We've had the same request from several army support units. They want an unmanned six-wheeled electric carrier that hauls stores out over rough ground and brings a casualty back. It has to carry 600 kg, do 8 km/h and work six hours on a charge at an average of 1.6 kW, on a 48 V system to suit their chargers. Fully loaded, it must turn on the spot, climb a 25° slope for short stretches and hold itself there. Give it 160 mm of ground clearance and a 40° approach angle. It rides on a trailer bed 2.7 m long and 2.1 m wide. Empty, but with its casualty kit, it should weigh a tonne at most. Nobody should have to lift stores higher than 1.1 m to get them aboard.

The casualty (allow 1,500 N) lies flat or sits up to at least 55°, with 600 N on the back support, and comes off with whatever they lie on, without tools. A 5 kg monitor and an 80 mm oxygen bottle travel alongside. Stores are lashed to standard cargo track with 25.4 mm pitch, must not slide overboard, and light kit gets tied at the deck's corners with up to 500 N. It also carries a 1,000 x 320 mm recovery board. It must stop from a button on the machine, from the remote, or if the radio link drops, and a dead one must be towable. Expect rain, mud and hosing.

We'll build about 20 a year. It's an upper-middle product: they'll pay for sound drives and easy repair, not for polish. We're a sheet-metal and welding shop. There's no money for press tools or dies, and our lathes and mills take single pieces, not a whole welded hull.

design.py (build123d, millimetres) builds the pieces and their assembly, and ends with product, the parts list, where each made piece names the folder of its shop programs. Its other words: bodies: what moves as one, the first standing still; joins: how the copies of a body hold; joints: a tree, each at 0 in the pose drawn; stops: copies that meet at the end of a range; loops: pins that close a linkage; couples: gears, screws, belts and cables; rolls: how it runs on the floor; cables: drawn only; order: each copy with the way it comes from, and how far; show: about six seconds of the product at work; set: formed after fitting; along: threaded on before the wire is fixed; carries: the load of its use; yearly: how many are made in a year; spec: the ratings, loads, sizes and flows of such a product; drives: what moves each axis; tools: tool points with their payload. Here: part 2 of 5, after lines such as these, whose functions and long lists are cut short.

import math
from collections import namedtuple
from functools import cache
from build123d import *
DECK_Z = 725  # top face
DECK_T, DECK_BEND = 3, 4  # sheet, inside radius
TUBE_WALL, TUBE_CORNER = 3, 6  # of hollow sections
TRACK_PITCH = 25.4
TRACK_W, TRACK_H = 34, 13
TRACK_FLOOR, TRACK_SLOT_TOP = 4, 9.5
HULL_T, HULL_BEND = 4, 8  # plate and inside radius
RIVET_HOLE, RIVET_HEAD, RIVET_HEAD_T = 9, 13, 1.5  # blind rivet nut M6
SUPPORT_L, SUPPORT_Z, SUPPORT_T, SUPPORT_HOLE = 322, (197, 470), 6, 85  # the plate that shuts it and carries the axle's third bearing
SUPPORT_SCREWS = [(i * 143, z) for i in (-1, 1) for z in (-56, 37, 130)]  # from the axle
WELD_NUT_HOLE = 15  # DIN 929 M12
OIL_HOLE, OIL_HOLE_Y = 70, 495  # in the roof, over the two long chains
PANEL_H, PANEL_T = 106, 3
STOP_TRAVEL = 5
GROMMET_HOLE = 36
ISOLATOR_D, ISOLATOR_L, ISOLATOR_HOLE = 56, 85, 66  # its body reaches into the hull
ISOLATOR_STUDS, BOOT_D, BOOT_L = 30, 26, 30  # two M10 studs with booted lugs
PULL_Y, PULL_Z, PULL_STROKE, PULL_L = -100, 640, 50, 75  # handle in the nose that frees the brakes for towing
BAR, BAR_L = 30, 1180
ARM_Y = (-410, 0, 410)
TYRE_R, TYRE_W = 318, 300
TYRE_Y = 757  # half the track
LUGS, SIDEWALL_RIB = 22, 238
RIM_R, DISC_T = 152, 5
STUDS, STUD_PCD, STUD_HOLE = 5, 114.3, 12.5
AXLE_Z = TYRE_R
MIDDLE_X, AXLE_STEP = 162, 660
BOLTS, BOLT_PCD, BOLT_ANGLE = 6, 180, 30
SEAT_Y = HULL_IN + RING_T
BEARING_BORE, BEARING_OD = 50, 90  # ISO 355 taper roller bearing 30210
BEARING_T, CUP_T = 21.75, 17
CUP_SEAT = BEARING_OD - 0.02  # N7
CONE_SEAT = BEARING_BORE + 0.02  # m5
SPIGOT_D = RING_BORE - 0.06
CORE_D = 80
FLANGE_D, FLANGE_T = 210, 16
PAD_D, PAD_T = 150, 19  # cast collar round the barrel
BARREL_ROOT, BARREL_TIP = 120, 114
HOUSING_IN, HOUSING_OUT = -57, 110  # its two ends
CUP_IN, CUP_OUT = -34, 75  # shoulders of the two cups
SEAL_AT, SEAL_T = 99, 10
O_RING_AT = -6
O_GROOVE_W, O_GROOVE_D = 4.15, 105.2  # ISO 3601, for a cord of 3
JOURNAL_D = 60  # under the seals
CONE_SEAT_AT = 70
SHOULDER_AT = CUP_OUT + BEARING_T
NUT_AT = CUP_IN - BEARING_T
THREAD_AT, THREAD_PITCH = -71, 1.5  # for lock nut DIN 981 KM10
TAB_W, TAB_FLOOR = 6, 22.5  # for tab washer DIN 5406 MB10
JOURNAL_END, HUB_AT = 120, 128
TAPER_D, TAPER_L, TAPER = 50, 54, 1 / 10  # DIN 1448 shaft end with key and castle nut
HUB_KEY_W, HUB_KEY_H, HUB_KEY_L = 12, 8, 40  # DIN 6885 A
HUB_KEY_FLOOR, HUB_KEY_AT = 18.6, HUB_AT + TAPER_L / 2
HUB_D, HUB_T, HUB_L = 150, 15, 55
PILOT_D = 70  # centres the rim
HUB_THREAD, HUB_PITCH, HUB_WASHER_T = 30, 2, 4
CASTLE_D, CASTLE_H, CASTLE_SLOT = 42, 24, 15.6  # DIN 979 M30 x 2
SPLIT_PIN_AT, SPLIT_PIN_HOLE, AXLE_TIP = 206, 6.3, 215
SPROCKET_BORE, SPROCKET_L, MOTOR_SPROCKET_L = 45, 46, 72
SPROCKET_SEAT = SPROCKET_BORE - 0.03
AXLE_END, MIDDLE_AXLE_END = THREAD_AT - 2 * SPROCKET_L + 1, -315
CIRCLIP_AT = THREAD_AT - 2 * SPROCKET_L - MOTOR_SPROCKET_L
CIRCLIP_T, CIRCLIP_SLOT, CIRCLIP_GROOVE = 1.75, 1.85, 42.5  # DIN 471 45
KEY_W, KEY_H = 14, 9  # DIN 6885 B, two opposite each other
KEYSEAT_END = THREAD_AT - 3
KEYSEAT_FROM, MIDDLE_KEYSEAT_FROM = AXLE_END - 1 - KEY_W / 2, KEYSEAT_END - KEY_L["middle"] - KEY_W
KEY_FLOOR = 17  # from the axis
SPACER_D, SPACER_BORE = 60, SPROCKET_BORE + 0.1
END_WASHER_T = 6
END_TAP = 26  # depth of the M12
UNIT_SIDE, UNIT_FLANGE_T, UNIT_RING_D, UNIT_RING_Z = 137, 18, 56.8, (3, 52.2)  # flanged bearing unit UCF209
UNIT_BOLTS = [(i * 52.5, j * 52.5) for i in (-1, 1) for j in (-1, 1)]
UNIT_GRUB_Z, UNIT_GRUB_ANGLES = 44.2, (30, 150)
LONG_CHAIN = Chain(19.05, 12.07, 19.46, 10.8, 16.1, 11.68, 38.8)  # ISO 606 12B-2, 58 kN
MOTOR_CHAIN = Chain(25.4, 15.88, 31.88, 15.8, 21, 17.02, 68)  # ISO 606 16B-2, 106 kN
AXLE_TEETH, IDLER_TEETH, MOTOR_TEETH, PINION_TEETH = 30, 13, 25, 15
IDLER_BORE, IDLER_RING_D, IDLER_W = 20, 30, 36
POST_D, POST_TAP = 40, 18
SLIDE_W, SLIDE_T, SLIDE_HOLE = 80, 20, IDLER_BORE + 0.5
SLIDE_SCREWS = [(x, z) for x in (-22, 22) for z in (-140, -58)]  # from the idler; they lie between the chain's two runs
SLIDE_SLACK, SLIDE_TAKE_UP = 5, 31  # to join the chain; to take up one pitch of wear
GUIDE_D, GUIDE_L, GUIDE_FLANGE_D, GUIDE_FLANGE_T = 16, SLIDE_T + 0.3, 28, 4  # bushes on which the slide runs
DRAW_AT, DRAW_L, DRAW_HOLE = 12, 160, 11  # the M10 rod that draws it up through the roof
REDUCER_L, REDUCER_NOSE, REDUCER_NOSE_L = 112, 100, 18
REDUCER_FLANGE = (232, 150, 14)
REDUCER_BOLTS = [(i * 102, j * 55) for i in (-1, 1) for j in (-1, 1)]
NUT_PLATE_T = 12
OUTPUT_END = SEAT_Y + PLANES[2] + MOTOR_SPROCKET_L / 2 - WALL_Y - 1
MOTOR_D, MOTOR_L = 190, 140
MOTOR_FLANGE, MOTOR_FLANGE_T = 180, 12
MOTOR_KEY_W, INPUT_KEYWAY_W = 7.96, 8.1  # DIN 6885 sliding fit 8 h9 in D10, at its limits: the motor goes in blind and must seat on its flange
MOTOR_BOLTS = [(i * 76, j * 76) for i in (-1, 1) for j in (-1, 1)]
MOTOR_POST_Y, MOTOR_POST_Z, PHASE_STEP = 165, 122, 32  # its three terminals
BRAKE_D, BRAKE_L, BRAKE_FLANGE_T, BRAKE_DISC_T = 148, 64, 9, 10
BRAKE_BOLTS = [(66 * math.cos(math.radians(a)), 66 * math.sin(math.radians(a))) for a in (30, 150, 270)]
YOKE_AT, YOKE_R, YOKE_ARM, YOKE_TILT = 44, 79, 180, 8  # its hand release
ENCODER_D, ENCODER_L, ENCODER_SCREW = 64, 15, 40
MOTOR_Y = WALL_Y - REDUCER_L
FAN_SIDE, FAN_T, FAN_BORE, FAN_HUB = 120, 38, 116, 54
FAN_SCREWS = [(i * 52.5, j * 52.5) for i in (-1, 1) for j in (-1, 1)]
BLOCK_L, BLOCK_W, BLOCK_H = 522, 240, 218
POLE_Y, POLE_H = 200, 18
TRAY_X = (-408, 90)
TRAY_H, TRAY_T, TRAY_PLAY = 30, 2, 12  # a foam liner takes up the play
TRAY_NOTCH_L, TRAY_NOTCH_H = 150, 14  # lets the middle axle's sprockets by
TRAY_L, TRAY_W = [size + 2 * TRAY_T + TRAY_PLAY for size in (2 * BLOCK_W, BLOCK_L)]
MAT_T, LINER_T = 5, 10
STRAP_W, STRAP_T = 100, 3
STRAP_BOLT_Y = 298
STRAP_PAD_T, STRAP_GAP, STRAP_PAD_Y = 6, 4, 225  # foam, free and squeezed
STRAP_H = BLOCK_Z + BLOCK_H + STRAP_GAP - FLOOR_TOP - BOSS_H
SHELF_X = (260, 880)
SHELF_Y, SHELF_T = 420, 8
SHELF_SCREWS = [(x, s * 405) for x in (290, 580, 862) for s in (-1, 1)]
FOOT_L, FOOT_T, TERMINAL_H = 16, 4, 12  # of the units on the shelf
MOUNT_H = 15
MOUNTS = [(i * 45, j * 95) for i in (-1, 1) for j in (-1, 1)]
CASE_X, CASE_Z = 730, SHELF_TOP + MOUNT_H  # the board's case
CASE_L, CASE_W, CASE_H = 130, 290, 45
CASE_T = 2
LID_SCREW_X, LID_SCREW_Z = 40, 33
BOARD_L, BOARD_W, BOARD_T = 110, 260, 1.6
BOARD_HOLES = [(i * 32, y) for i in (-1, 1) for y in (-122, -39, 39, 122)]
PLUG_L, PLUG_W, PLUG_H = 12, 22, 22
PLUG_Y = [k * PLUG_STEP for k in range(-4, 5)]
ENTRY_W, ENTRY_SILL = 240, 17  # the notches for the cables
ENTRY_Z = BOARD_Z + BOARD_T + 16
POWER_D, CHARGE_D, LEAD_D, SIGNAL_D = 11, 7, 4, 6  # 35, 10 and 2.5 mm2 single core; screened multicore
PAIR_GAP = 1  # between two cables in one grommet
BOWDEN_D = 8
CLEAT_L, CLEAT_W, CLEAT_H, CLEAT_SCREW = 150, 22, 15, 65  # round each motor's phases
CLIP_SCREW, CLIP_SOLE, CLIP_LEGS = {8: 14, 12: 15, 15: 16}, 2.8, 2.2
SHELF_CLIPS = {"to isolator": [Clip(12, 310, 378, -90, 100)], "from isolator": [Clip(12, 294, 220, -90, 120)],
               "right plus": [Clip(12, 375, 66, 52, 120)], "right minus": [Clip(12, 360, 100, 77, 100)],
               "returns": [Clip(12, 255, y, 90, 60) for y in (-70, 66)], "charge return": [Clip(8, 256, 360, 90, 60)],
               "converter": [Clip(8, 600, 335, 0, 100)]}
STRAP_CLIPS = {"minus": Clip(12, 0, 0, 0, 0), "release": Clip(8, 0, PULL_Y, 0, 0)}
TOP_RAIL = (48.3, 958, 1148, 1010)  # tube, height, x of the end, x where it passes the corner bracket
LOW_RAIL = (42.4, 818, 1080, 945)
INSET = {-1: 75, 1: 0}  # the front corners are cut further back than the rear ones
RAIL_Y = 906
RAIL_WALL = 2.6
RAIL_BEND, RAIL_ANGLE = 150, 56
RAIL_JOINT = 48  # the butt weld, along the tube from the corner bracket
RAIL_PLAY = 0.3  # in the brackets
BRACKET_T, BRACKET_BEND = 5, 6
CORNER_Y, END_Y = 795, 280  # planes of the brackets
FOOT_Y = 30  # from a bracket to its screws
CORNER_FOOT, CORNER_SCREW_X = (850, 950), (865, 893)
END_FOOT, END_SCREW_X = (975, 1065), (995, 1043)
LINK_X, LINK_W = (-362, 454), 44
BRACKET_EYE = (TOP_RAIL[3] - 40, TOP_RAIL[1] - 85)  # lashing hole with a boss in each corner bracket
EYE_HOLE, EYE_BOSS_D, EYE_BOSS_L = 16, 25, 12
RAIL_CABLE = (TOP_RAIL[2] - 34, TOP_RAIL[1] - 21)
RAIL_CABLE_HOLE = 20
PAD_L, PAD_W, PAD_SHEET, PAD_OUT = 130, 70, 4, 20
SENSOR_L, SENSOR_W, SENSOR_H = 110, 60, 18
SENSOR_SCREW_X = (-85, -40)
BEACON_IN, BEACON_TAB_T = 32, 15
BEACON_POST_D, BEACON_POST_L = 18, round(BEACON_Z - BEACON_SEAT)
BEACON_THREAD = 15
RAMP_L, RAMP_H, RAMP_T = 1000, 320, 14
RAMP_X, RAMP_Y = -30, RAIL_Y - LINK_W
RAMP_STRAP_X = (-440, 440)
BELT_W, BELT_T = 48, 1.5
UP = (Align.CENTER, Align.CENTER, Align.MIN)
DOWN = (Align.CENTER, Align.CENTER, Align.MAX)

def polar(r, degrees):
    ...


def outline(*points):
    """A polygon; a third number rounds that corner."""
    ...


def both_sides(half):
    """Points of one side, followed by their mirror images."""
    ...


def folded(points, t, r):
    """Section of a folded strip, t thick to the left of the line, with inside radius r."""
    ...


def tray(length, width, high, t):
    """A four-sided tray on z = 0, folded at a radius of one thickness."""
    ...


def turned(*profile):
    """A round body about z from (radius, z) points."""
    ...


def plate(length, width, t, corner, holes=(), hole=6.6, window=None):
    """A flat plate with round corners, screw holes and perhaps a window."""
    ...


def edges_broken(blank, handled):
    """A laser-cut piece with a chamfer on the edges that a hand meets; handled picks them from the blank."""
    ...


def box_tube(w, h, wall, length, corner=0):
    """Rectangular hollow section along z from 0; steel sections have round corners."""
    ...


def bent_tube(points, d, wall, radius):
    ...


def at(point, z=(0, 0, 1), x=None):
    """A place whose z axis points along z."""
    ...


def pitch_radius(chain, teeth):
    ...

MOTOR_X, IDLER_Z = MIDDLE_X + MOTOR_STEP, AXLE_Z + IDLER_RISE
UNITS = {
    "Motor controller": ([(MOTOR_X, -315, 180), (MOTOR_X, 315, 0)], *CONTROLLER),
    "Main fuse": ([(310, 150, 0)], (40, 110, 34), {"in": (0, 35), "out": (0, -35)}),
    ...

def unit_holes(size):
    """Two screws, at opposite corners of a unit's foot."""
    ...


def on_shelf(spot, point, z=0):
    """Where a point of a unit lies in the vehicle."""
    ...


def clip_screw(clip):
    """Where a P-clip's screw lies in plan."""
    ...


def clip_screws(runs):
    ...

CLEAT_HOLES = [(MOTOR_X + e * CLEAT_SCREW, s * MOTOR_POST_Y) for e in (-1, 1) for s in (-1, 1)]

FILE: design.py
def rear_bar_blank():
    with BuildPart() as bar:
        add(box_tube(BAR, BAR, TUBE_WALL, BAR_L))
        with Locations(*[at((0, BAR / 2, BAR_L / 2 + y), (0, 1, 0)) for y in ARM_Y]):
            Hole(RIVET_HOLE / 2, TUBE_WALL + 1)
    return bar.part


def end_edges(bar):
    """Both its open ends, inside and outside."""
    levels = bar.edges().group_by(Axis.Z)
    return levels[0] + levels[-1]


def make_rear_bar():
    return edges_broken(rear_bar_blank(), end_edges)


def cargo_track(track):
    with BuildPart() as rail:
        with BuildSketch(Plane.YZ):
            half = [(TRACK_W / 2, 0), (TRACK_W / 2, TRACK_H - 3), (TRACK_W / 2 - 3, TRACK_H), (5.5, TRACK_H),
                    (5.5, TRACK_SLOT_TOP), (10.3, TRACK_SLOT_TOP), (10.3, TRACK_FLOOR)]
            Polygon(*half, *[(-y, z) for y, z in reversed(half)], align=None)
        extrude(amount=track[2] * TRACK_PITCH / 2, both=True)
        with Locations((0, 0, TRACK_H)), GridLocations(TRACK_PITCH, 0, track[2], 1):
            Cylinder(10, TRACK_H - TRACK_FLOOR - 1, align=DOWN, mode=Mode.SUBTRACT)
        with Locations(*[(k * TRACK_PITCH, 0, TRACK_FLOOR) for k in track[3]]):
            CounterSinkHole(6.6 / 2, 13.44 / 2, TRACK_FLOOR, counter_sink_angle=90)
    return rail.part


# ---------------------------------------------------------------- axle units and chain drive

def make_bearing_housing():
    seat, spigot, core, groove = CUP_SEAT / 2, SPIGOT_D / 2, CORE_D / 2, (O_RING_AT - O_GROOVE_W / 2, O_RING_AT + O_GROOVE_W / 2)
    with BuildPart() as housing:
        add(turned((seat + 1, HOUSING_IN), (spigot - 1, HOUSING_IN), (spigot, HOUSING_IN + 1), (spigot, groove[0]),
                   (O_GROOVE_D / 2, groove[0]), (O_GROOVE_D / 2, groove[1]),
                   (spigot, groove[1]), (spigot, 0), (FLANGE_D / 2 - 1, 0), (FLANGE_D / 2, 1),
                   (FLANGE_D / 2, FLANGE_T), (PAD_D / 2, FLANGE_T), (PAD_D / 2, PAD_T),
                   (BARREL_ROOT / 2, PAD_T, 8), (BARREL_TIP / 2, HOUSING_OUT), (seat + 1, HOUSING_OUT),
                   (seat, HOUSING_OUT - 1), (seat, CUP_OUT), (core, CUP_OUT),
                   (core, CUP_IN), (seat, CUP_IN), (seat, HOUSING_IN + 1)))
        with PolarLocations(BOLT_PCD / 2, BOLTS):
            Hole(13 / 2)
    return housing.part


def axle_shaft(end, keyseat_from):
    """From its inner end: sprocket seat, lock nut's thread, two bearing seats, seal journal, taper and castle nut's thread."""
    seat, bore, cone, journal = SPROCKET_SEAT / 2, BEARING_BORE / 2, CONE_SEAT / 2, JOURNAL_D / 2
    big, small, thread, taper_end = TAPER_D / 2, (TAPER_D - TAPER * TAPER_L) / 2, HUB_THREAD / 2, HUB_AT + TAPER_L
    with BuildPart() as axle:
        add(turned((0, end), (seat - 1, end), (seat, end + 1), (seat, THREAD_AT),
                   (bore - 1, THREAD_AT), (bore, THREAD_AT + 1), (bore, NUT_AT),
                   (cone, NUT_AT + 1), (cone, CUP_IN), (bore - 0.5, CUP_IN + 2), (bore - 0.5, CONE_SEAT_AT), (cone, CONE_SEAT_AT + 2),
                   (cone, SHOULDER_AT), (journal - 0.5, SHOULDER_AT), (journal, SHOULDER_AT + 1.5),
                   (journal, JOURNAL_END - 2), (journal - 0.7, JOURNAL_END), (big, JOURNAL_END, 4), (big, HUB_AT),
                   (small, taper_end), (thread, taper_end, 1), (thread, AXLE_TIP - 1.5), (thread - 1.5, AXLE_TIP), (0, AXLE_TIP)))
        for s in (-1, 1):
            with BuildSketch(Plane.YZ.offset(s * KEY_FLOOR)):
                with Locations((0, (keyseat_from + KEYSEAT_END) / 2)):
                    SlotOverall(KEYSEAT_END - keyseat_from, KEY_W, rotation=90)
            extrude(amount=s * KEY_H, mode=Mode.SUBTRACT)
        with BuildSketch(Plane.YZ.offset(TAB_FLOOR)):  # for the tab washer
            SlotCenterPoint((0, (THREAD_AT + NUT_AT) / 2), (0, NUT_AT + 1), TAB_W)
        extrude(amount=KEY_H, mode=Mode.SUBTRACT)
        with BuildSketch(Plane.YZ.offset(HUB_KEY_FLOOR)):
            with Locations((0, HUB_KEY_AT)):
                SlotOverall(HUB_KEY_L, HUB_KEY_W, rotation=90)
        extrude(amount=HUB_KEY_H, mode=Mode.SUBTRACT)
        with Locations(at((0, 0, SPLIT_PIN_AT), (1, 0, 0))):
            Hole(SPLIT_PIN_HOLE / 2)
    return axle.part


def make_axle():
    """Front and rear; its keyseats run out at the inner end."""
    with BuildPart() as axle:
        add(axle_shaft(AXLE_END, KEYSEAT_FROM))
        add(blind_thread(12, 1.75, END_TAP, at((0, 0, AXLE_END), (0, 0, -1))), mode=Mode.SUBTRACT)
    return axle.part


def make_middle_axle():
    """Runs on past its three sprockets into a third bearing."""
    with BuildPart() as axle:
        add(axle_shaft(MIDDLE_AXLE_END, MIDDLE_KEYSEAT_FROM))
        with Locations((0, 0, CIRCLIP_AT - CIRCLIP_SLOT)):
            add(washer(CIRCLIP_GROOVE, SPROCKET_BORE, CIRCLIP_SLOT), mode=Mode.SUBTRACT)
    return axle.part


def blind_thread(d, pitch, deep, place):
    """The room of a tapped blind hole below z = 0 of place: thread, run-out and drill point."""
    core = round(d - pitch, 1) / 2
    return place * turned((0, 0), (d / 2, 0), (d / 2, -deep), (core, -deep), (core, -deep - 3 * pitch), (0, -deep - 3 * pitch - 0.6 * core))


def make_hub():
    bore = lambda z: (TAPER_D - TAPER * z) / 2
    with BuildPart() as hub:
        add(turned((bore(0) + 1, 0), (HUB_D / 2 - 1, 0), (HUB_D / 2, 1), (HUB_D / 2, HUB_T - 1),
                   (HUB_D / 2 - 1, HUB_T), (PILOT_D / 2, HUB_T), (PILOT_D / 2, HUB_L - 2),
                   (PILOT_D / 2 - 2, HUB_L), (bore(HUB_L), HUB_L), (bore(1), 1)))
        Box(HUB_KEY_FLOOR + HUB_KEY_H + 0.4, HUB_KEY_W + 0.04, HUB_L, align=(Align.MIN, Align.CENTER, Align.MIN), mode=Mode.SUBTRACT)
        with PolarLocations(STUD_PCD / 2, STUDS):
            Hole(STUD_HOLE / 2)
    return hub.part


def make_hub_key():
    with BuildPart() as key:
        with BuildSketch():
            SlotOverall(HUB_KEY_L - 0.2, HUB_KEY_W)  # at the lower limit of DIN 6885
        extrude(amount=HUB_KEY_H)
    return key.part


def make_castle_nut():
    with BuildPart() as castle:
        add(nut(HUB_THREAD, 46, CASTLE_SLOT, (CASTLE_D, CASTLE_SLOT, CASTLE_H)))
        with Locations((0, 0, CASTLE_SLOT)), PolarLocations(HUB_THREAD / 2, 6):
            Box(CASTLE_D - HUB_THREAD + 2, 7, CASTLE_H, align=UP, mode=Mode.SUBTRACT)
    return castle.part


def make_split_pin():
    """As fitted: its eye stands on z = 0, and its legs are opened along x behind the nut."""
    r, through = 2.9, CASTLE_D + 1
    with BuildPart() as pin:
        Cylinder(r, through + 1, align=DOWN)
        with Locations(at((0, 0, 5), (0, 1, 0))):
            Torus(4.3, 1.45)
        Cylinder(r, 1, align=UP)
        with BuildSketch(Plane.XZ):
            add(outline((-r, -through), (r, -through), (8, -through - 2), (7, -through - 4.7), (0, -through - 2), (-7, -through - 4.7), (-8, -through - 2)))
        extrude(amount=2, both=True)
    return pin.part


def make_circlip():
    inner = CIRCLIP_GROOVE / 2
    with BuildPart() as ring:
        with BuildSketch():
            with Locations((0, 1)):
                Circle(inner + 3.7)
            with Locations((0, -inner - 2.5)):
                RectangleRounded(15.6, 8.4, 1)
            Circle(inner, mode=Mode.SUBTRACT)
            Rectangle(5.6, 2 * inner, align=(Align.CENTER, Align.MAX), mode=Mode.SUBTRACT)
            with Locations((-5.3, -inner - 3.6), (5.3, -inner - 3.6)):
                Circle(2.5 / 2, mode=Mode.SUBTRACT)
        extrude(amount=CIRCLIP_T)
    return ring.part


def make_bearing_plate():
    """About the middle axle; the wide hole lets it be lifted over the battery strap's boss."""
    with BuildPart() as support:
        with BuildSketch():
            with Locations((0, sum(SUPPORT_Z) / 2 - AXLE_Z)):
                RectangleRounded(SUPPORT_L, SUPPORT_Z[1] - SUPPORT_Z[0], 15)
            for d, holes in ((SUPPORT_HOLE, [(0, 0)]), (13.5, SUPPORT_SCREWS), (WELD_NUT_HOLE, UNIT_BOLTS)):
                with Locations(*holes):
                    Circle(d / 2, mode=Mode.SUBTRACT)
        extrude(amount=SUPPORT_T)
    return support.part


def make_flange_bearing():
    """Housing and outer ring; the wide bolt holes let it find the axle's line before it is tightened."""
    with BuildPart() as unit:
        add(plate(UNIT_SIDE, UNIT_SIDE, UNIT_FLANGE_T, 16, UNIT_BOLTS, 16))
        add(turned((0, UNIT_FLANGE_T), (52.5, UNIT_FLANGE_T), (49, 38), (0, 38)))
        with Locations(at((0, 0, 29), (0, 1, 0))):
            Cylinder(3.5, 60, align=UP)  # grease nipple
        add(turned((0, 0), (57, 0), (57, 6), (41, 6), (41, 11), (UNIT_RING_D / 2 + 0.05, 11), (UNIT_RING_D / 2 + 0.05, 33),
                   (40, 33), (40, 38), (0, 38)), mode=Mode.SUBTRACT)
    return unit.part


def make_flange_bearing_ring():
    with BuildPart() as ring:
        with Locations((0, 0, UNIT_RING_Z[0])):
            add(washer(SPROCKET_BORE, UNIT_RING_D, UNIT_RING_Z[1] - UNIT_RING_Z[0]))
        with Locations(*[grub_place(angle, UNIT_RING_D / 2) for angle in UNIT_GRUB_ANGLES]):
            Hole(8 / 2, 8)
    return ring.part


def grub_place(angle, r):
    return at((*polar(r, angle), UNIT_GRUB_Z), (*polar(1, angle), 0), (0, 0, 1))


def make_axle_spacer():
    inner, outer, half = SPACER_BORE / 2, SPACER_D / 2, SPROCKET_L / 2
    return turned((inner + 0.5, -half), (outer - 0.5, -half), (outer, 0.5 - half), (outer, half - 0.5), (outer - 0.5, half),
                  (inner + 0.5, half), (inner, half - 0.5), (inner, 0.5 - half))


def make_end_washer():
    with BuildPart() as washer:
        Cylinder(SPACER_D / 2 - 3, END_WASHER_T, align=UP)
        Hole(13 / 2)
    return washer.part


def make_nut_plate():
    with BuildPart() as nuts:
        add(plate(*REDUCER_FLANGE[:2], NUT_PLATE_T, 12, REDUCER_BOLTS, 12))  # M12
        Hole(REDUCER_NOSE / 2 + 0.5)
    return nuts.part


def slide_blank():
    low, high = SLIDE_SCREWS[0][1] - SLIDE_TAKE_UP - 20, POST_D / 2 + 8
    with BuildPart() as slide:
        with BuildSketch():
            with Locations((0, (low + high) / 2)):
                RectangleRounded(SLIDE_W, high - low, 10)
            Circle(SLIDE_HOLE / 2, mode=Mode.SUBTRACT)
        extrude(amount=SLIDE_T)
    return slide.part


def make_idler_slide():
    travel = SLIDE_SLACK + SLIDE_TAKE_UP
    with BuildPart() as slide:
        add(slide_blank())
        with BuildSketch():
            with Locations(*[(x, z + SLIDE_SLACK - travel / 2) for x, z in SLIDE_SCREWS]):
                SlotCenterToCenter(travel, GUIDE_D + 0.4, rotation=90)
        extrude(amount=SLIDE_T, mode=Mode.SUBTRACT)
    return slide.part


def make_guide_bush():
    """Is screwed hard onto the pad, at z = 0, and leaves the slide free under its flange."""
    r, flange, top = GUIDE_D / 2, GUIDE_FLANGE_D / 2, GUIDE_L + GUIDE_FLANGE_T
    return turned((10.2 / 2, 0), (r - 0.5, 0), (r, 0.5), (r, GUIDE_L), (flange, GUIDE_L), (flange, top), (10.2 / 2, top))


def idler_post(length):
    pin, top, foot = IDLER_BORE / 2 - 0.01, length + IDLER_W - 0.5, 2 - SLIDE_T
    with BuildPart() as post:
        add(turned((0, foot), (pin - 0.5, foot), (pin, foot + 0.5), (pin, 0), (POST_D / 2, 0),
                   (POST_D / 2, length - 1), (POST_D / 2 - 1, length), (pin, length),
                   (pin, top - 1), (pin - 1, top), (0, top)))
        add(blind_thread(8, 1.25, POST_TAP, at((0, 0, top))), mode=Mode.SUBTRACT)
        with Locations(at((0, 0, DRAW_AT), (0, 1, 0))):
            Hole(10 / 2)  # M10
    return post.part


def sprocket(chain, teeth, hub, length, bore, keyed=True):
    """Duplex sprocket about z; a tooth gap and one of the two keyways point along +x."""
    r, seat, tip = pitch_radius(chain, teeth), chain.roller / 2 + 0.1, round(0.236 * chain.pitch, 1)
    with BuildSketch() as gap:
        with Locations((r, 0)):
            Circle(seat)
        Polygon(*both_sides([(r - seat / 2, seat * 0.86), (r + tip + 0.5, seat + 0.22 * chain.pitch)]), align=None)
    with BuildSketch() as wheel:
        Circle(r + tip)
        with PolarLocations(0, teeth):
            add(gap.sketch, mode=Mode.SUBTRACT)
    with BuildPart() as part:
        Cylinder(hub / 2, length)
        for s in (-1, 1):
            with BuildSketch(Plane.XY.offset(s * chain.rows / 2)):
                add(wheel.sketch)
            extrude(amount=chain.tooth / 2, both=True)
        Hole(bore / 2)
        if keyed:
            Box(2 * (KEY_FLOOR + KEY_H + 0.3), KEY_W + 0.04, length, mode=Mode.SUBTRACT)
    return part.part


def roller_chain(chain, pins):
    """A closed duplex chain in the xy plane: three packs of waisted plates on the rollers."""
    with BuildSketch() as plates:
        for side, mode in ((1, Mode.ADD), (-1, Mode.SUBTRACT)):
            waists = [(a + b) / 2 + (b - a).normalized().rotate(Axis.Z, 90) * side * 0.4 * chain.plate
                      for a, b in zip(pins, pins[1:] + pins[:1])]
            with BuildLine():
                for k, pin in enumerate(pins):
                    way = (pins[(k + 1) % len(pins)] - pins[k - 1]).normalized()
                    ThreePointArc(waists[k - 1], pin + way.rotate(Axis.Z, 90) * side * chain.plate / 2, waists[k])
            make_face(mode=mode)
    outer, inner = chain.rows + chain.gap, chain.rows - chain.gap
    with BuildPart() as loop:
        with Locations(*pins):
            Cylinder(chain.roller / 2, chain.width - 2)
        for low, high in ((-chain.width, -outer), (-inner, inner), (outer, chain.width)):
            with BuildSketch(Plane.XY.offset(low / 2)):
                add(plates.sketch)
            extrude(amount=(high - low) / 2)
    return loop.part


def make_axle_sprocket():
    return sprocket(LONG_CHAIN, AXLE_TEETH, 100, SPROCKET_L, SPROCKET_BORE)


def make_motor_sprocket():
    return sprocket(MOTOR_CHAIN, MOTOR_TEETH, 100, MOTOR_SPROCKET_L, SPROCKET_BORE)


def make_pinion():
    return sprocket(MOTOR_CHAIN, PINION_TEETH, 75, MOTOR_SPROCKET_L, SPROCKET_BORE)


def make_idler_wheel():
    return sprocket(LONG_CHAIN, IDLER_TEETH, 56, IDLER_W - 2, IDLER_RING_D + 0.1, keyed=False)


def make_idler_sleeve():
    return turned((IDLER_BORE / 2, -IDLER_W / 2), (IDLER_RING_D / 2, -IDLER_W / 2),
                  (IDLER_RING_D / 2, IDLER_W / 2), (IDLER_BORE / 2, IDLER_W / 2))


def make_bearing_cup():
    return turned((36.7, 0), (BEARING_OD / 2, 0, 1.5), (BEARING_OD / 2, CUP_T), (41.6, CUP_T))


def make_bearing_cone():
    with BuildPart() as cone:
        add(turned((BEARING_BORE / 2, BEARING_T - 20), (30, BEARING_T - 20), (30, 4), (28.9, 4), (32.2, 19),
                   (34.5, 19), (34.5, BEARING_T), (BEARING_BORE / 2, BEARING_T, 1.5)))
        with PolarLocations(35, 20), Locations(Location((0, 0, 11.15), (0, 14.12, 0))):
            Cone(4.47, 4.85, 11.5)
    return cone.part


def make_shaft_seal():
    shaft, bore = JOURNAL_D / 2, BEARING_OD / 2
    return turned((bore, 0), (bore, SEAL_T), (shaft + 1.5, SEAL_T), (shaft - 0.1, 9.5), (shaft + 1.5, 7.5), (shaft - 0.2, 3),
                  (shaft + 2, 1), (shaft + 3.5, 1), (shaft + 3.5, 7.5), (bore - 2.5, 7.5), (bore - 2.5, 0))


def make_v_ring():
    """V-60A; its lip runs on the shaft seal's metal face, at z = 0."""
    shaft = JOURNAL_D / 2 - 0.8
    return turned((shaft, 2.5), (shaft + 1.5, 2.5), (shaft + 5, -0.3), (shaft + 5.8, 0.4), (shaft + 3, 3.5),
                  (shaft + 5, 3.5), (shaft + 5, 5), (shaft + 2.5, 7), (shaft, 7))


def make_o_ring():
    with BuildPart() as ring:
        Torus(O_GROOVE_D / 2 + 1.5, 1.5)
    return ring.part


def make_lock_nut():
    with BuildPart() as nut:
        add(turned((BEARING_BORE / 2, 0), (30.5, 0), (35, 2.5), (35, 11), (BEARING_BORE / 2, 11)))
        with PolarLocations(35, 4, 45):
            Box(5, 6, 30, mode=Mode.SUBTRACT)
    return nut.part


def make_tab_washer():
    with BuildPart() as washer:
        with BuildSketch():
            Circle(30.5)
            with PolarLocations(32, 13):
                Rectangle(6, 5)
            Circle(BEARING_BORE / 2 + 0.1, mode=Mode.SUBTRACT)
            with Locations((TAB_FLOOR + 2.4, 0)):
                Rectangle(4, TAB_W - 0.4)
        extrude(amount=1.25)
    return washer.part


def parallel_key(length):
    with BuildPart() as key:
        Box(length - 0.2, KEY_W, KEY_H, align=UP)  # at the lower limit of DIN 6885
    return key.part


def make_wheel_stud():
    knurl = STUD_HOLE / 2 + 0.02  # the knurl is drawn smooth, and really bites 0.2 a side
    return turned((0, -4), (9.5, -4), (9.5, 0), (knurl, 0), (knurl, 10), (6, 11), (6, 39), (5, 40), (0, 40))


# ---------------------------------------------------------------- wheels

def make_rim():
    """Pressed and welded steel rim with a drop well; +z is outward."""
    disc = SEAT_Y + HUB_AT + HUB_T - TYRE_Y
    half = [(RIM_R + 13, 142), (RIM_R + 13, 133), (RIM_R, 133), (RIM_R, 104), (RIM_R - 8, 96), (RIM_R - 8, 78), (RIM_R - 20, 62)]
    with BuildPart() as rim:
        with BuildSketch(Plane.XZ):
            add(folded([(r, -z) for r, z in half] + half[::-1], 3, 2))
        revolve(axis=Axis.Z)
        with Locations((0, 0, disc)):
            Cylinder(RIM_R - 21, DISC_T, align=UP)
            Cylinder(PILOT_D / 2 + 0.15, DISC_T, align=UP, mode=Mode.SUBTRACT)
            with PolarLocations(STUD_PCD / 2, STUDS):
                Cylinder(13 / 2, DISC_T, align=UP, mode=Mode.SUBTRACT)
        with Locations(Location((RIM_R - 10, 0, 86), (0, -60, 0))):
            Cylinder(4.5, 30, align=UP)  # valve
    return rim.part


def tyre_section(bead, points):
    """One face of the tyre, from bead to bead, closed across the beads."""
    with BuildSketch() as section:
        with BuildLine():
            Spline(*both_sides(points)[:len(points)], *both_sides(points)[len(points) + 1:])
            Polyline(points[0], *bead, *[(r, -z) for r, z in reversed(bead)], (points[0][0], -points[0][1]))
        make_face()
    return section.sketch


def make_tyre():
    half, r, flange = TYRE_W / 2, TYRE_R, RIM_R + 13.5
    with BuildPart() as lug:
        with BuildSketch(Plane.XZ):  # all that lies under the lugs' tops
            add(tyre_section([], [(250, half - 7), (r - 42, half - 13), (r - 21, half - 44), (r - 6, 55), (r, 0)]))
        revolve(axis=Axis.Z)
        with BuildSketch(Plane.YZ.offset(225)):
            add(outline((10, 82, 70), (34, half), (62, half), (30, 74, 80), (-60, -14), (-82, -12)))
        extrude(amount=100, mode=Mode.INTERSECT)
    with BuildPart() as tyre:
        with BuildSketch(Plane.XZ):
            add(tyre_section([(flange, 133), (RIM_R, 133), (RIM_R, 118)],
                             [(flange + 2, 137), (200, half - 3), (238, half - 3), (r - 52, half - 21),
                              (r - 34, half - 58), (r - 23, 50), (r - 18, 0)]))
            with Locations((SIDEWALL_RIB, half - 4), (SIDEWALL_RIB, 4 - half)):
                Circle(4)
        revolve(axis=Axis.Z)
        with PolarLocations(0, LUGS):
            add(lug.part)
        with PolarLocations(0, LUGS, 180 / LUGS):
            add(mirror(lug.part, Plane.XY, mode=Mode.PRIVATE))
        with BuildSketch(Plane.XZ):  # the air
            add(tyre_section([(RIM_R - 1, 120)], [(flange, 124), (200, half - 13), (235, half - 12), (r - 60, half - 28),
                                                  (r - 43, half - 62), (r - 33, 50), (r - 28, 0)]))
        revolve(axis=Axis.Z, mode=Mode.SUBTRACT)
    return tyre.part


# ---------------------------------------------------------------- drive units; +z is outward

def make_reducer_case():
    with BuildPart() as case:
        with Locations((0, 0, -REDUCER_FLANGE[2])):
            add(plate(*REDUCER_FLANGE, 12, REDUCER_BOLTS, 13))
        with Locations((0, 0, -REDUCER_L)):
            add(plate(MOTOR_FLANGE, MOTOR_FLANGE, 16, 14, MOTOR_BOLTS, 10))
        add(turned((0, 2 - REDUCER_L), (72, 2 - REDUCER_L), (72, -2), (REDUCER_NOSE / 2, -2),
                   (REDUCER_NOSE / 2, REDUCER_NOSE_L - 2), (REDUCER_NOSE / 2 - 2, REDUCER_NOSE_L), (0, REDUCER_NOSE_L)))
        add(turned((0, -REDUCER_L), (55.03, -REDUCER_L), (55.03, 4 - REDUCER_L), (25.05, 4 - REDUCER_L), (25.05, -90),
                   (60, -90), (60, -20), (27.55, -20), (27.55, REDUCER_NOSE_L), (0, REDUCER_NOSE_L)), mode=Mode.SUBTRACT)
    return case.part


def make_reducer_output():
    shoulder, end, shaft = OUTPUT_END + 1 - MOTOR_SPROCKET_L, OUTPUT_END, SPROCKET_SEAT / 2
    with BuildPart() as output:
        add(turned((0, -60), (56, -60), (56, -20.5), (27.5, -20.5), (27.5, shoulder), (shaft, shoulder),
                   (shaft, end - 1), (shaft - 1, end), (0, end)))
        with Locations((0, 0, shoulder + 4)):
            Box(2 * (KEY_FLOOR + KEY_H), KEY_W - 0.04, 63, align=UP)  # two keys DIN 6885 B 14 x 9 x 63, fitted as sold
        add(blind_thread(12, 1.75, END_TAP, at((0, 0, end))), mode=Mode.SUBTRACT)
    return output.part


def make_reducer_input():
    with BuildPart() as sun:
        add(turned((12.02, 5 - REDUCER_L), (25, 5 - REDUCER_L), (25, -89.5), (30, -89.5), (30, -72),
                   (12, -72), (12, -60.5), (0, -60.5), (0, -80), (12.02, -80)))
        with Locations((0, 0, -80)):
            Box(15.3, INPUT_KEYWAY_W, 40, align=(Align.MIN, Align.CENTER, Align.MAX), mode=Mode.SUBTRACT)
    return sun.part


def make_motor_stator():
    r = MOTOR_D / 2
    with BuildPart() as stator:
        add(turned((0, 3), (55, 3), (55, -1), (r - 6, -1), (r - 6, -22), (r, -22), (r, 14 - MOTOR_L), (r - 8, -MOTOR_L), (0, -MOTOR_L)))
        with Locations((0, 0, -MOTOR_L / 2)), PolarLocations(r, 24, 7.5):
            Box(12, 9, MOTOR_L - 56, mode=Mode.SUBTRACT)  # cooling ribs
        with Locations((0, 0, -MOTOR_FLANGE_T)):
            add(plate(MOTOR_FLANGE, MOTOR_FLANGE, MOTOR_FLANGE_T, 14, MOTOR_BOLTS, 11))
        with Locations((0, MOTOR_POST_Z - 26, MOTOR_POST_Y - MOTOR_Y)):
            Box(3 * PHASE_STEP, 28, 36)
            with Locations(*[at((k * PHASE_STEP, 14, 0), (0, 1, 0)) for k in (-1, 0, 1)]):
                Cylinder(8, TERMINAL_H, align=UP)
        add(turned((0, 3), (12.55, 3), (12.55, -20), (51, -20), (51, 20 - MOTOR_L), (12.55, 20 - MOTOR_L),
                   (12.55, -MOTOR_L), (0, -MOTOR_L)), mode=Mode.SUBTRACT)
        with Locations(*[at((x, y, -MOTOR_L), (0, 0, -1)) for x, y in BRAKE_BOLTS]):
            Hole(6 / 2, 14)
    return stator.part

def make_motor_rotor():
    tail = -MOTOR_L - BRAKE_L
    with BuildPart() as rotor:
        add(turned((0, 30), (11, 30), (12, 29), (12, 3), (12.5, 3), (12.5, -20.5), (50, -20.5), (50, 20.5 - MOTOR_L),
                   (12.5, 20.5 - MOTOR_L), (12.5, tail + 4), (6, tail + 4), (6, tail - 10), (0, tail - 10)))
        with BuildSketch(Plane.YZ.offset(8)):  # DIN 6885 keys, fitted as sold
            with Locations((0, 17), (0, -MOTOR_L - BRAKE_FLANGE_T - 13)):
                SlotOverall(22, MOTOR_KEY_W, rotation=90)
        extrude(amount=7)
    return rotor.part


def make_brake_body():
    """Steel friction flange, spacer sleeves, armature plate and coil; +z points away from the motor."""
    r, armature = BRAKE_D / 2, BRAKE_FLANGE_T + BRAKE_DISC_T
    with BuildPart() as body:
        add(washer(43, BRAKE_D, BRAKE_FLANGE_T))
        with Locations(*BRAKE_BOLTS):
            Cylinder(5.5, armature + 1, align=UP)
        add(turned((21.5, armature), (r, armature), (r, armature + 8), (r - 3, armature + 8), (r - 3, armature + 8.3), (r, armature + 8.3),
                   (r, BRAKE_L - 1.5), (r - 1.5, BRAKE_L), (21.5, BRAKE_L)))
        with Locations(*BRAKE_BOLTS):
            Hole(6.4 / 2)
        with Locations((-ENCODER_SCREW, 0, BRAKE_L), (ENCODER_SCREW, 0, BRAKE_L)):
            Hole(4 / 2, 10)
        with Locations(*[at((s * r, 0, YOKE_AT), (s, 0, 0)) for s in (-1, 1)]):
            Hole(8.1 / 2, 10)  # the hand release's pivots
    return body.part


def make_brake_lever():
    """Hand release: a yoke over the coil, with its pivots on the x axis and an eye for the cable."""
    with BuildPart() as lever:
        with BuildSketch():
            Circle(YOKE_R + 4)
            Circle(YOKE_R, mode=Mode.SUBTRACT)
            with Locations((0, -8)):
                Rectangle(2 * BRAKE_D, BRAKE_D, align=(Align.CENTER, Align.MAX), mode=Mode.SUBTRACT)
        extrude(amount=8, both=True)
        with Locations(*[at((s * (BRAKE_D / 2 - 9.9), 0, 0), (s, 0, 0)) for s in (-1, 1)]):
            Cylinder(8 / 2, YOKE_R - BRAKE_D / 2 + 11, align=UP)
        with BuildSketch():
            add(outline((-10, YOKE_R + 1), (10, YOKE_R + 1), (10, YOKE_ARM + 10, 6), (-10, YOKE_ARM + 10, 6)))
            with Locations((0, YOKE_ARM)):
                Circle(BOWDEN_D / 2 + 0.25, mode=Mode.SUBTRACT)
        extrude(amount=3, both=True)
    return lever.part


def make_brake_disc():
    with BuildPart() as disc:
        add(turned((12.52, 0), (59.5, 0), (59.5, BRAKE_DISC_T), (21, BRAKE_DISC_T), (21, 25), (12.52, 25)))
        Box(15.8, 8, 60, align=(Align.MIN, Align.CENTER, Align.CENTER), mode=Mode.SUBTRACT)
    return disc.part


def make_encoder():
    with BuildPart() as encoder:
        with BuildSketch():
            SlotCenterToCenter(2 * ENCODER_SCREW, 14)
            with GridLocations(2 * ENCODER_SCREW, 0, 2, 1):
                Circle(4.5 / 2, mode=Mode.SUBTRACT)
        extrude(amount=3)
        Cylinder(ENCODER_D / 2, ENCODER_L, align=UP)
        Cylinder(13, ENCODER_L - 3, align=UP, mode=Mode.SUBTRACT)
    return encoder.part


def make_encoder_magnet():
    return turned((6.01, 0), (12, 0), (12, 10), (6.01, 10))


def make_fan_frame():
    """Its outlet, with the struts, lies on z = 0."""
    with BuildPart() as frame:
        add(plate(FAN_SIDE, FAN_SIDE, FAN_T, 6, FAN_SCREWS, 4.3))
        Hole(FAN_BORE / 2 - 0.2)
        with PolarLocations(0, 2, 45, 180):
            Box(FAN_BORE + 2, 5, 4.5, align=UP)
        Cylinder(FAN_HUB / 2, 4.5, align=UP)
        add(turned((0, 0), (4, 0), (4, 20), (6, 20), (6, 23), (0, 23)))
    return frame.part


def make_fan_rotor():
    with BuildPart() as rotor:
        with PolarLocations(FAN_BORE / 4 + 4, 5), Locations(Location((0, 0, FAN_T / 2 + 2), (40, 0, 0))):
            Box(FAN_BORE / 2, 42, 1.6)
        Cylinder(FAN_BORE / 2 - 2, FAN_T, align=UP, mode=Mode.INTERSECT)
        add(turned((0, 5), (FAN_HUB / 2, 5), (FAN_HUB / 2, FAN_T - 0.5, 2), (0, FAN_T - 0.5)))
        add(turned((0, 5), (4.05, 5), (4.05, 19.95), (6.05, 19.95), (6.05, 23.05), (0, 23.05)), mode=Mode.SUBTRACT)
    return rotor.part


# ---------------------------------------------------------------- battery and electrics

def make_battery_block():
    with BuildPart() as block:
        add(plate(BLOCK_W, BLOCK_L, BLOCK_H, 10))
        with Locations((0, -POLE_Y, BLOCK_H), (0, POLE_Y, BLOCK_H)):
            Cylinder(10, POLE_H, align=UP)
    return block.part


def make_battery_tray():
    with BuildPart() as pan:
        add(tray(TRAY_L, TRAY_W, TRAY_H, TRAY_T))
        with Locations((MIDDLE_X - TRAY_X[1], 0, TRAY_NOTCH_H)):
            Box(TRAY_NOTCH_L, TRAY_W, TRAY_H, align=UP, mode=Mode.SUBTRACT)
    return pan.part


def make_battery_mat():
    return plate(TRAY_L - 4 * TRAY_T, TRAY_W - 4 * TRAY_T, MAT_T, 6)


def make_battery_liner():
    return plate(TRAY_L - 2 * TRAY_T, TRAY_W - 2 * TRAY_T, LINER_T, 4, window=(2 * BLOCK_W - 2, BLOCK_L - 2, 9))


def make_battery_strap():
    leg = TRAY_W / 2 + 0.5
    with BuildPart() as strap:
        with BuildSketch(Plane.YZ):
            add(folded([(-STRAP_BOLT_Y - 20, 0), (-leg, 0), (-leg, STRAP_H), (leg, STRAP_H), (leg, 0), (STRAP_BOLT_Y + 20, 0)],
                       STRAP_T, DECK_BEND))
        extrude(amount=STRAP_W / 2, both=True)
        with GridLocations(0, 2 * STRAP_BOLT_Y, 1, 2):
            Hole(14 / 2)
        with Locations(*[clip_screw(clip) for clip in STRAP_CLIPS.values()]):
            Hole(6 / 2)  # for clinch studs M6
    return strap.part


def make_strap_pad():
    return plate(STRAP_W, 60, STRAP_PAD_T, 4)


def make_shelf():
    """Carries the electrics, and leads the controllers' heat into the hull; it is unwired only to change a drive."""
    with BuildPart() as shelf:
        with BuildSketch():
            with Locations((sum(SHELF_X) / 2, 0)):
                RectangleRounded(SHELF_X[1] - SHELF_X[0], 2 * SHELF_Y, 15)
            with Locations((MOTOR_X, 0)):
                RectangleRounded(110, 420, 20, mode=Mode.SUBTRACT)  # the motors' cables go down here
            with Locations(*SHELF_SCREWS):
                Circle(5 / 2, mode=Mode.SUBTRACT)
            with Locations(*[on_shelf(spot, hole)[:2] for spots, size, _ in UNITS.values() for spot in spots for hole in unit_holes(size)],
                           *CLEAT_HOLES, *clip_screws(SHELF_CLIPS)):
                Circle(6 / 2, mode=Mode.SUBTRACT)  # M6
            with Locations((CASE_X, 0)), Locations(*MOUNTS):
                Circle(4 / 2, mode=Mode.SUBTRACT)  # M4
        extrude(amount=SHELF_T)
    return shelf.part


def shelf_unit(name):
    """A bought unit: foot, case and terminals."""
    _, size, terminals = UNITS[name]
    with BuildPart() as unit:
        add(plate(*size, 5))
        fillet(unit.edges().group_by(Axis.Z)[-1], 3)
        add(plate(size[0] + 2 * FOOT_L, size[1], FOOT_T, 5, unit_holes(size)))
        with Locations((0, 0, size[2])), Locations(*terminals.values()):
            Cylinder(8, TERMINAL_H, align=UP)
    return unit.part


def make_board_case():
    with BuildPart() as case:
        add(tray(CASE_L, CASE_W, CASE_H, CASE_T))
        with Locations((0, 0, ENTRY_SILL)):
            Box(CASE_L + 2, ENTRY_W, CASE_H, align=UP, mode=Mode.SUBTRACT)
        for d, holes in ((4.5, MOUNTS), (4.2, BOARD_HOLES)):
            with Locations(*holes):
                Hole(d / 2)
        with Locations(*[at((x, s * CASE_W / 2, LID_SCREW_Z), (0, s, 0)) for x in (-LID_SCREW_X, LID_SCREW_X) for s in (-1, 1)]):
            Hole(5.4 / 2, CASE_T)  # for clinch nuts M4
    return case.part


def make_board_lid():
    y, top = CASE_W / 2 + CASE_T, CASE_H + CASE_T + 2
    with BuildPart() as lid:
        with BuildSketch(Plane.YZ):
            add(folded([(y, LID_SCREW_Z - 8), (y, top), (-y, top), (-y, LID_SCREW_Z - 8)], CASE_T, CASE_T))
        extrude(amount=CASE_L / 2 + 3, both=True)
        with Locations(*[at((x, s * y, LID_SCREW_Z), (0, s, 0)) for x in (-LID_SCREW_X, LID_SCREW_X) for s in (-1, 1)]):
            Hole(4.5 / 2, CASE_T)
    return lid.part


def make_entry_strip():
    """Slit rubber strip that sits in a wall's notch and grips nine cables."""
    with BuildPart() as strip:
        with Locations((0, 0, ENTRY_SILL - 3)):
            Box(6, ENTRY_W + 6, CASE_H + 5 - ENTRY_SILL, align=UP)
            Box(CASE_T, ENTRY_W + 6, CASE_H + 5 - ENTRY_SILL, align=UP, mode=Mode.SUBTRACT)
        with Locations((0, 0, ENTRY_SILL)):
            Box(CASE_T, ENTRY_W, CASE_H + 2 - ENTRY_SILL, align=UP)
        with Locations(*[at((0, y, ENTRY_Z), (1, 0, 0)) for y in PLUG_Y]):
            Hole(SIGNAL_D / 2 + 0.1)
    return strip.part


def p_clip(size):
    """Band and liner as one; the bundle runs along x, and the screw lies toward -y."""
    high, screw = size / 2 + CLIP_SOLE, CLIP_SCREW[size]
    with BuildPart() as clip:
        with BuildSketch(Plane.YZ):
            with Locations((0, high)):
                Circle(high)
            Rectangle(screw + 7, CLIP_LEGS, align=(Align.MAX, Align.MIN))
            with Locations((0, high)):
                Circle(size / 2, mode=Mode.SUBTRACT)
        extrude(amount=7.5, both=True)
        with Locations((0, -screw, CLIP_LEGS)):
            Hole(6.4 / 2, CLIP_LEGS)
    return clip.part


def make_cable_cleat():
    """Its two halves are drawn as one"""
    with BuildPart() as cleat:
        add(plate(CLEAT_L, CLEAT_W, CLEAT_H, 4, [(-CLEAT_SCREW, 0), (CLEAT_SCREW, 0)]))
        with GridLocations(PHASE_STEP, 0, 3, 1):
            Hole(POWER_D / 2 + 0.1)
    return cleat.part


def make_rubber_mount():
    return turned((0, -10), (2, -10), (2, 0), (7.5, 0), (7.5, MOUNT_H), (2, MOUNT_H), (2, MOUNT_H - 5), (0, MOUNT_H - 5))


def make_safety_board():
    return plate(BOARD_L, BOARD_W, BOARD_T, 3, BOARD_HOLES, 3.2)


def make_board_plug():
    with BuildPart() as plug:
        Box(PLUG_L - 3, PLUG_W, 12, align=UP)
        with Locations((0, 0, 12)):
            Box(PLUG_L, PLUG_W - 2, PLUG_H - 12, align=UP)
    return plug.part


def panel_body(collar):
    """The part of a 22 mm panel device that passes through the hole; the panel's front is z = 0."""
    return turned((0, -15), (11, -15), (11, 0), *collar, (0, collar[-1][1]))


def fixing_ring():
    return turned((11, -PANEL_T), (14.5, -PANEL_T), (14.5, -16), (0, -16), (0, -15), (11, -15))


def panel_block():
    """Fixing ring and sealed contact block behind the panel."""
    with BuildPart() as block:
        add(fixing_ring())
        with Locations((0, 0, -16)):
            Box(32, 38, 28, align=DOWN)
    return block.part


def make_isolator_contacts():
    with BuildPart() as block:
        add(fixing_ring())
        add(turned((0, -16), (ISOLATOR_D / 2, -16), (ISOLATOR_D / 2, 3 - ISOLATOR_L), (ISOLATOR_D / 2 - 2, -ISOLATOR_L), (0, -ISOLATOR_L)))
        with Locations((0, 0, 2 - ISOLATOR_L)), GridLocations(ISOLATOR_STUDS, 0, 2, 1):
            Cone(BOOT_D / 2 - 4, BOOT_D / 2 - 0.5, BOOT_L + 2, align=DOWN)
    return block.part


def spindle_room(play):
    """The stem of a button or handle, with the collar that keeps it in."""
    return turned((0, -4 - play), (7 + play, -4 - play), (7 + play, play), (4 + play, play), (4 + play, 22), (0, 22))


def make_stop_collar():
    with BuildPart() as collar:
        add(panel_body([(22, 0), (22, 2), (14.75, 2), (14.75, 14)]))
        add(spindle_room(0.05), mode=Mode.SUBTRACT)
        Cylinder(7.05, 4 + STOP_TRAVEL, align=DOWN, mode=Mode.SUBTRACT)
    return collar.part


def make_stop_head():
    with BuildPart() as head:
        add(turned((0, 20), (20, 20, 1.5), (20, 39, 9), (0, 39)))
        add(spindle_room(0))
    return head.part


def make_isolator():
    with BuildPart() as isolator:
        add(panel_body([(20, 0), (20, 4)]))
        add(plate(76, 76, 14, 8))
        fillet(isolator.edges().group_by(Axis.Z)[-1], 4)
        add(spindle_room(0.05), mode=Mode.SUBTRACT)
    return isolator.part


def make_isolator_handle():
    with BuildPart() as handle:
        with Locations((0, 0, 14.05)):
            Cylinder(22, 6, align=UP)
            add(plate(14, 56, 24, 6))
        add(spindle_room(0))
    return handle.part


def make_release_sleeve():
    """Passes the nose, whose face is z = 0; the cable's sheath ends in its back."""
    with BuildPart() as sleeve:
        add(turned((0, -PULL_L), (7, -PULL_L), (7, -20), (8, -19), (8, 0), (0, 0)))
        add(hexagon(24, 0, 6))
        add(turned((0, -PULL_STROKE - 10), (5.55, -PULL_STROKE - 10), (5.55, -4), (4.05, -4), (4.05, 6), (0, 6)), mode=Mode.SUBTRACT)
    return sleeve.part


def make_release_handle():
    with BuildPart() as handle:
        add(turned((0, -PULL_STROKE - 10), (5.5, -PULL_STROKE - 10), (5.5, -PULL_STROKE - 4), (4, -PULL_STROKE - 4), (4, 36), (0, 36)))
        with Locations(at((0, 0, 40), (1, 0, 0))):
            Cylinder(8, 70)
    return handle.part


def make_oil_plug():
    """Blind grommet; its head lies on z = 0."""
    r = OIL_HOLE / 2
    return turned((0, 0), (r - 4, 0), (r - 4, -HULL_T - 3), (r - 1, -HULL_T - 3), (r + 1, -HULL_T - 1), (r + 1, -HULL_T), (r, -HULL_T), (r, 0),
                  (r + 3, 0), (r + 3, 2), (0, 2))


def grommet(hole, bore, t):
    r = hole / 2
    return turned((bore / 2, -3), (r - 1, -3), (r + 1, -1), (r + 1, 0), (r, 0), (r, t), (r + 2.5, t), (r + 2.5, t + 2), (bore / 2, t + 2))


def wall_grommet(d, count):
    """A grommet with a membrane that closes round its cables."""
    with BuildPart() as seal:
        add(grommet(GROMMET_HOLE, GROMMET_HOLE - 10, HULL_T))
        with Locations((0, 0, 1)):
            Cylinder(GROMMET_HOLE / 2 - 4, 2, align=UP)
        with GridLocations(d + PAIR_GAP, 0, count, 1):
            Hole(d / 2)
    return seal.part


def make_gland():
    with BuildPart() as gland:
        add(turned((7, -8), (8, -8), (8, 0), (9, 0), (9, 7), (10.6, 7), (10.6, 25, 3), (7, 25)))
        with BuildSketch():
            RegularPolygon(9.5, 6, major_radius=False)
            Circle(7, mode=Mode.SUBTRACT)
        extrude(amount=3.5)
        with Locations((0, 0, 10)):  # the seal, with a way for one cable
            Cylinder(7.5, 10, align=UP)
            Hole(SIGNAL_D / 2 + 0.1)
    return gland.part


def make_aerial():
    return turned((0, -10), (8, -10), (8, 0), (15, 0), (15, 12), (7, 30), (4, 60), (3, 190), (0, 190))


def make_tow_eye():
    """Hangs down along -y from its M16 bolt."""
    with BuildPart() as eye:
        add(turned((0, -24), (8, -24), (8, 0), (18, 0), (18, 26), (12, 26), (12, 34), (0, 34)))
        with BuildSketch(Plane.XY.offset(7)):
            with Locations((0, -48)):
                SlotOverall(96, 52, rotation=90)
                SlotOverall(72, 28, rotation=90, mode=Mode.SUBTRACT)
        extrude(amount=12)
    return eye.part


# ---------------------------------------------------------------- rail

def rail_corners(rail, e):
    """One quarter of a rail in plan, at end e: the corner on the side, the butt weld, the corner on the end."""
    end, passes, slope = rail[2], rail[3] - INSET[e], math.tan(math.radians(RAIL_ANGLE))
    joint = Vector(passes, CORNER_Y) + Vector(polar(RAIL_JOINT, -RAIL_ANGLE))
    return (passes - (RAIL_Y - CORNER_Y) / slope, RAIL_Y), tuple(joint)[:2], (end, CORNER_Y - (end - passes) * slope)


# The two lengths of a side meet inside a link, those of an end in the middle
RAIL_TUBES = {f"{level} {end} {run} tube": (rail[0], line) for level, rail in (("Top", TOP_RAIL), ("Low", LOW_RAIL))
              for end, e in (("front", -1), ("rear", 1))
              for run, line in (("side", [(e * LINK_X[0], RAIL_Y), *rail_corners(rail, e)[:2]]),
                                ("end", [(rail[2], 0), *rail_corners(rail, e)[:0:-1]]))}


def make_rail_tube(name):
    d, line = RAIL_TUBES[name]
    return bent_tube(line, d, RAIL_WALL, RAIL_BEND)


def make_rail_link():
    """In the plane across the vehicle: x is outward from the tubes' line."""
    (top_d, top, *_), (low_d, low, *_) = TOP_RAIL, LOW_RAIL
    with BuildPart() as link:
        with BuildSketch():
            add(outline((30, top + 30, 29), (-30, top + 30, 29), (-30, top - 10), (-LINK_W, top - 40, 10), (-LINK_W, low + 8, 4),
                        (-27, low + 8), (-27, low - 27, 26), (27, low - 27, 26)))
            for z, d in ((top, top_d + RAIL_PLAY), (low, low_d + RAIL_PLAY), (low + 50, 10), (low + 84, 10)):
                with Locations((0, z)):
                    Circle(d / 2, mode=Mode.SUBTRACT)
        extrude(amount=BRACKET_T / 2, both=True)
    return link.part


def rail_bracket(foot, above, holes, screws):
    """A leaning plate about y = 0 with its foot folded toward +y; holes are (x, z, length, height)."""
    half, knee = BRACKET_T / 2, DECK_Z + BRACKET_T + BRACKET_BEND + 1
    with BuildPart() as bracket:
        with BuildSketch(Plane.XZ):
            add(outline((foot[0], knee), (foot[1], knee), *above))
            for x, z, long, high in holes:
                with Locations((x, z)):
                    SlotOverall(long, high, mode=Mode.SUBTRACT) if long > high else Circle(high / 2, mode=Mode.SUBTRACT)
        extrude(amount=half, both=True)
        with BuildSketch(Plane.YZ.offset(foot[0])):
            add(folded([(-half, knee), (-half, DECK_Z), (15, DECK_Z)], BRACKET_T, BRACKET_BEND))
        extrude(amount=foot[1] - foot[0])
        with BuildSketch(Plane.XY.offset(DECK_Z)):
            add(outline((foot[0], 15), (foot[1], 15), (screws[1] + 20, FOOT_Y + 16, 10), (foot[0], FOOT_Y + 16, 10)))
            with Locations(*[(x, FOOT_Y) for x in screws]):
                Circle(9.5 / 2, mode=Mode.SUBTRACT)
        extrude(amount=BRACKET_T)
    return bracket.part


@cache
def make_corner_bracket():
    slant, x, z = math.radians(RAIL_ANGLE), TOP_RAIL[3], TOP_RAIL[1]
    holes = [(passes, high, round((d + RAIL_PLAY) / math.sin(slant) + BRACKET_T / math.tan(slant), 1), d + RAIL_PLAY)
             for d, high, _, passes in (TOP_RAIL, LOW_RAIL)]
    above = [(x + 60, z + 33, 26), (x - 28, z + 33, 20), (x - 42, z - 10), (x - 84, z - 52, 20)]
    return rail_bracket(CORNER_FOOT, above, [*holes, (*BRACKET_EYE, 0, EYE_HOLE)], CORNER_SCREW_X)


def make_bracket_boss():
    r = EYE_BOSS_D / 2
    return turned((EYE_HOLE / 2, 0), (r, 0), (r, EYE_BOSS_L - 1), (r - 1, EYE_BOSS_L), (EYE_HOLE / 2, EYE_BOSS_L))


@cache
def make_end_bracket():
    x, z = TOP_RAIL[2], TOP_RAIL[1]
    holes = [(end, high, 0, d + RAIL_PLAY) for d, high, end, _ in (TOP_RAIL, LOW_RAIL)]
    above = [(x + 51, z + 30, 29), (x - 22, z + 30, 26), (x - 86, z - 48, 10)]
    return rail_bracket(END_FOOT, above, [*holes, (*RAIL_CABLE, 0, RAIL_CABLE_HOLE)], END_SCREW_X)


def make_sensor_pad():
    with BuildPart() as pad:
        with BuildSketch(Plane.XZ):
            add(folded([(PAD_OUT, PAD_SHEET), (PAD_OUT - PAD_L, PAD_SHEET), (PAD_OUT - PAD_L, -32)], PAD_SHEET, BRACKET_BEND))
        extrude(amount=PAD_W / 2, both=True)
        with Locations(*[(x, 0, PAD_SHEET) for x in SENSOR_SCREW_X]):
            Hole(4 / 2, PAD_SHEET)  # M4
    return pad.part


def make_ranging_radio():
    with BuildPart() as radio:
        with Locations((PAD_OUT - PAD_L / 2, 0)):
            add(plate(SENSOR_L, SENSOR_W, SENSOR_H, 8))
        fillet(radio.edges().group_by(Axis.Z)[-1], 3)
        with Locations(*[(x, 0, SENSOR_H) for x in SENSOR_SCREW_X]):
            CounterBoreHole(4.5 / 2, 4.5, SENSOR_H - 5)
    return radio.part


def make_paddle_aerial():
    with BuildPart() as paddle:
        Cylinder(5, 14, align=UP)
        with BuildSketch(Plane.YZ):
            with Locations((0, 42)):
                RectangleRounded(22, 60, 7)
        extrude(amount=4, both=True)
    return paddle.part


def make_beacon_tab():
    """Lies on the top tube; the post stands at its origin."""
    with BuildPart() as tab:
        with BuildSketch():
            SlotCenterPoint((-BEACON_IN / 2, 0), (0, 0), 30)
            Circle(12 / 2, mode=Mode.SUBTRACT)  # M12
        extrude(amount=-BEACON_TAB_T)
    return tab.part


def make_beacon_post():
    r, low, high = BEACON_POST_D / 2, -BEACON_THREAD, BEACON_POST_L + BEACON_THREAD
    return turned((0, low), (5, low), (6, low + 1), (6, -3), (4.6, -3), (4.6, 0), (r, 0), (r, BEACON_POST_L),
                  (4.6, BEACON_POST_L), (4.6, BEACON_POST_L + 3),
                  (6, BEACON_POST_L + 3), (6, high - 1), (5, high), (0, high))  # M12 at both ends


def make_beacon_base():
    return turned((6, 0), (22, 0), (46, 16), (46, 22), (0, 22), (0, 18), (6, 18))


def make_beacon_lens():
    ribs = [(r - (z - 36) / 21, z + up) for z in range(40, 82, 6) for r, up in ((53, 0), (54.2, 1.5), (53, 5))]
    return turned((46, 22), (57, 22), (57, 34), (53, 36), *ribs, (50, 100, 14), (0, 102), (0, 99), (47, 97, 12), (50, 34), (46, 30))


def make_cable_tie():
    """Round the top tube and the cables beside it, which lie along +x."""
    r, far = TOP_RAIL[0] / 2, math.dist(RAIL_CABLE, TOP_RAIL[2:0:-1])
    with BuildPart() as tie:
        for grow, mode in ((1.2, Mode.ADD), (0, Mode.SUBTRACT)):
            with BuildSketch():
                Circle(r + grow)
                Polygon(*both_sides([polar(r + grow, 62), (far + 4 + grow, 7 + grow)]), align=None)
            extrude(amount=2.4, both=True, mode=mode)
    return tie.part


def make_recovery_board():
    """Stands on its long edge, y = 0; the studs point along +z."""
    half = RAMP_L / 2
    with BuildPart() as board:
        with BuildSketch():
            add(outline(*[(s * x, y, r) for s in (1, -1)
                          for x, y, r in [(half - 130, 0, 60), (half, 55, 30), (half, RAMP_H - 55, 30), (half - 130, RAMP_H, 60)][::s]]))
            with Locations((0, RAMP_H / 2)), GridLocations(205, RAMP_H - 66, 4, 2):
                RectangleRounded(105, 28, 10, mode=Mode.SUBTRACT)  # hand holes
            with Locations(*[(x, TOP_RAIL[1] - DECK_Z + s * (TOP_RAIL[0] / 2 + 1)) for x in RAMP_STRAP_X for s in (-1, 1)]):
                Rectangle(28, 4, mode=Mode.SUBTRACT)
        extrude(amount=RAMP_T)
        with BuildSketch(Plane.XY.offset(RAMP_T)):
            with Locations((0, RAMP_H / 2)), GridLocations(0, 140, 1, 2):
                RectangleRounded(RAMP_L - 220, 60, 20)
        extrude(amount=20, taper=25)
        with Locations((0, RAMP_H / 2, RAMP_T + 20)), GridLocations(52, 140, 14, 2):
            Cone(12, 7, 14, align=UP)
        with Locations((0, RAMP_H / 2, RAMP_T)), GridLocations(104, 0, 9, 1):
            Cone(12, 7, 14, align=UP)
    return board.part


def make_board_strap():
    r = TOP_RAIL[0] / 2
    with BuildPart() as strap:
        for grow, mode in ((BELT_T, Mode.ADD), (0, Mode.SUBTRACT)):
            with BuildSketch(Plane.YZ):
                Circle(r + grow)
                Rectangle(RAIL_Y - RAMP_Y + RAMP_T + grow, 2 * (r + grow), align=(Align.MAX, Align.CENTER))
            extrude(amount=12.5, both=True, mode=mode)
    return strap.part
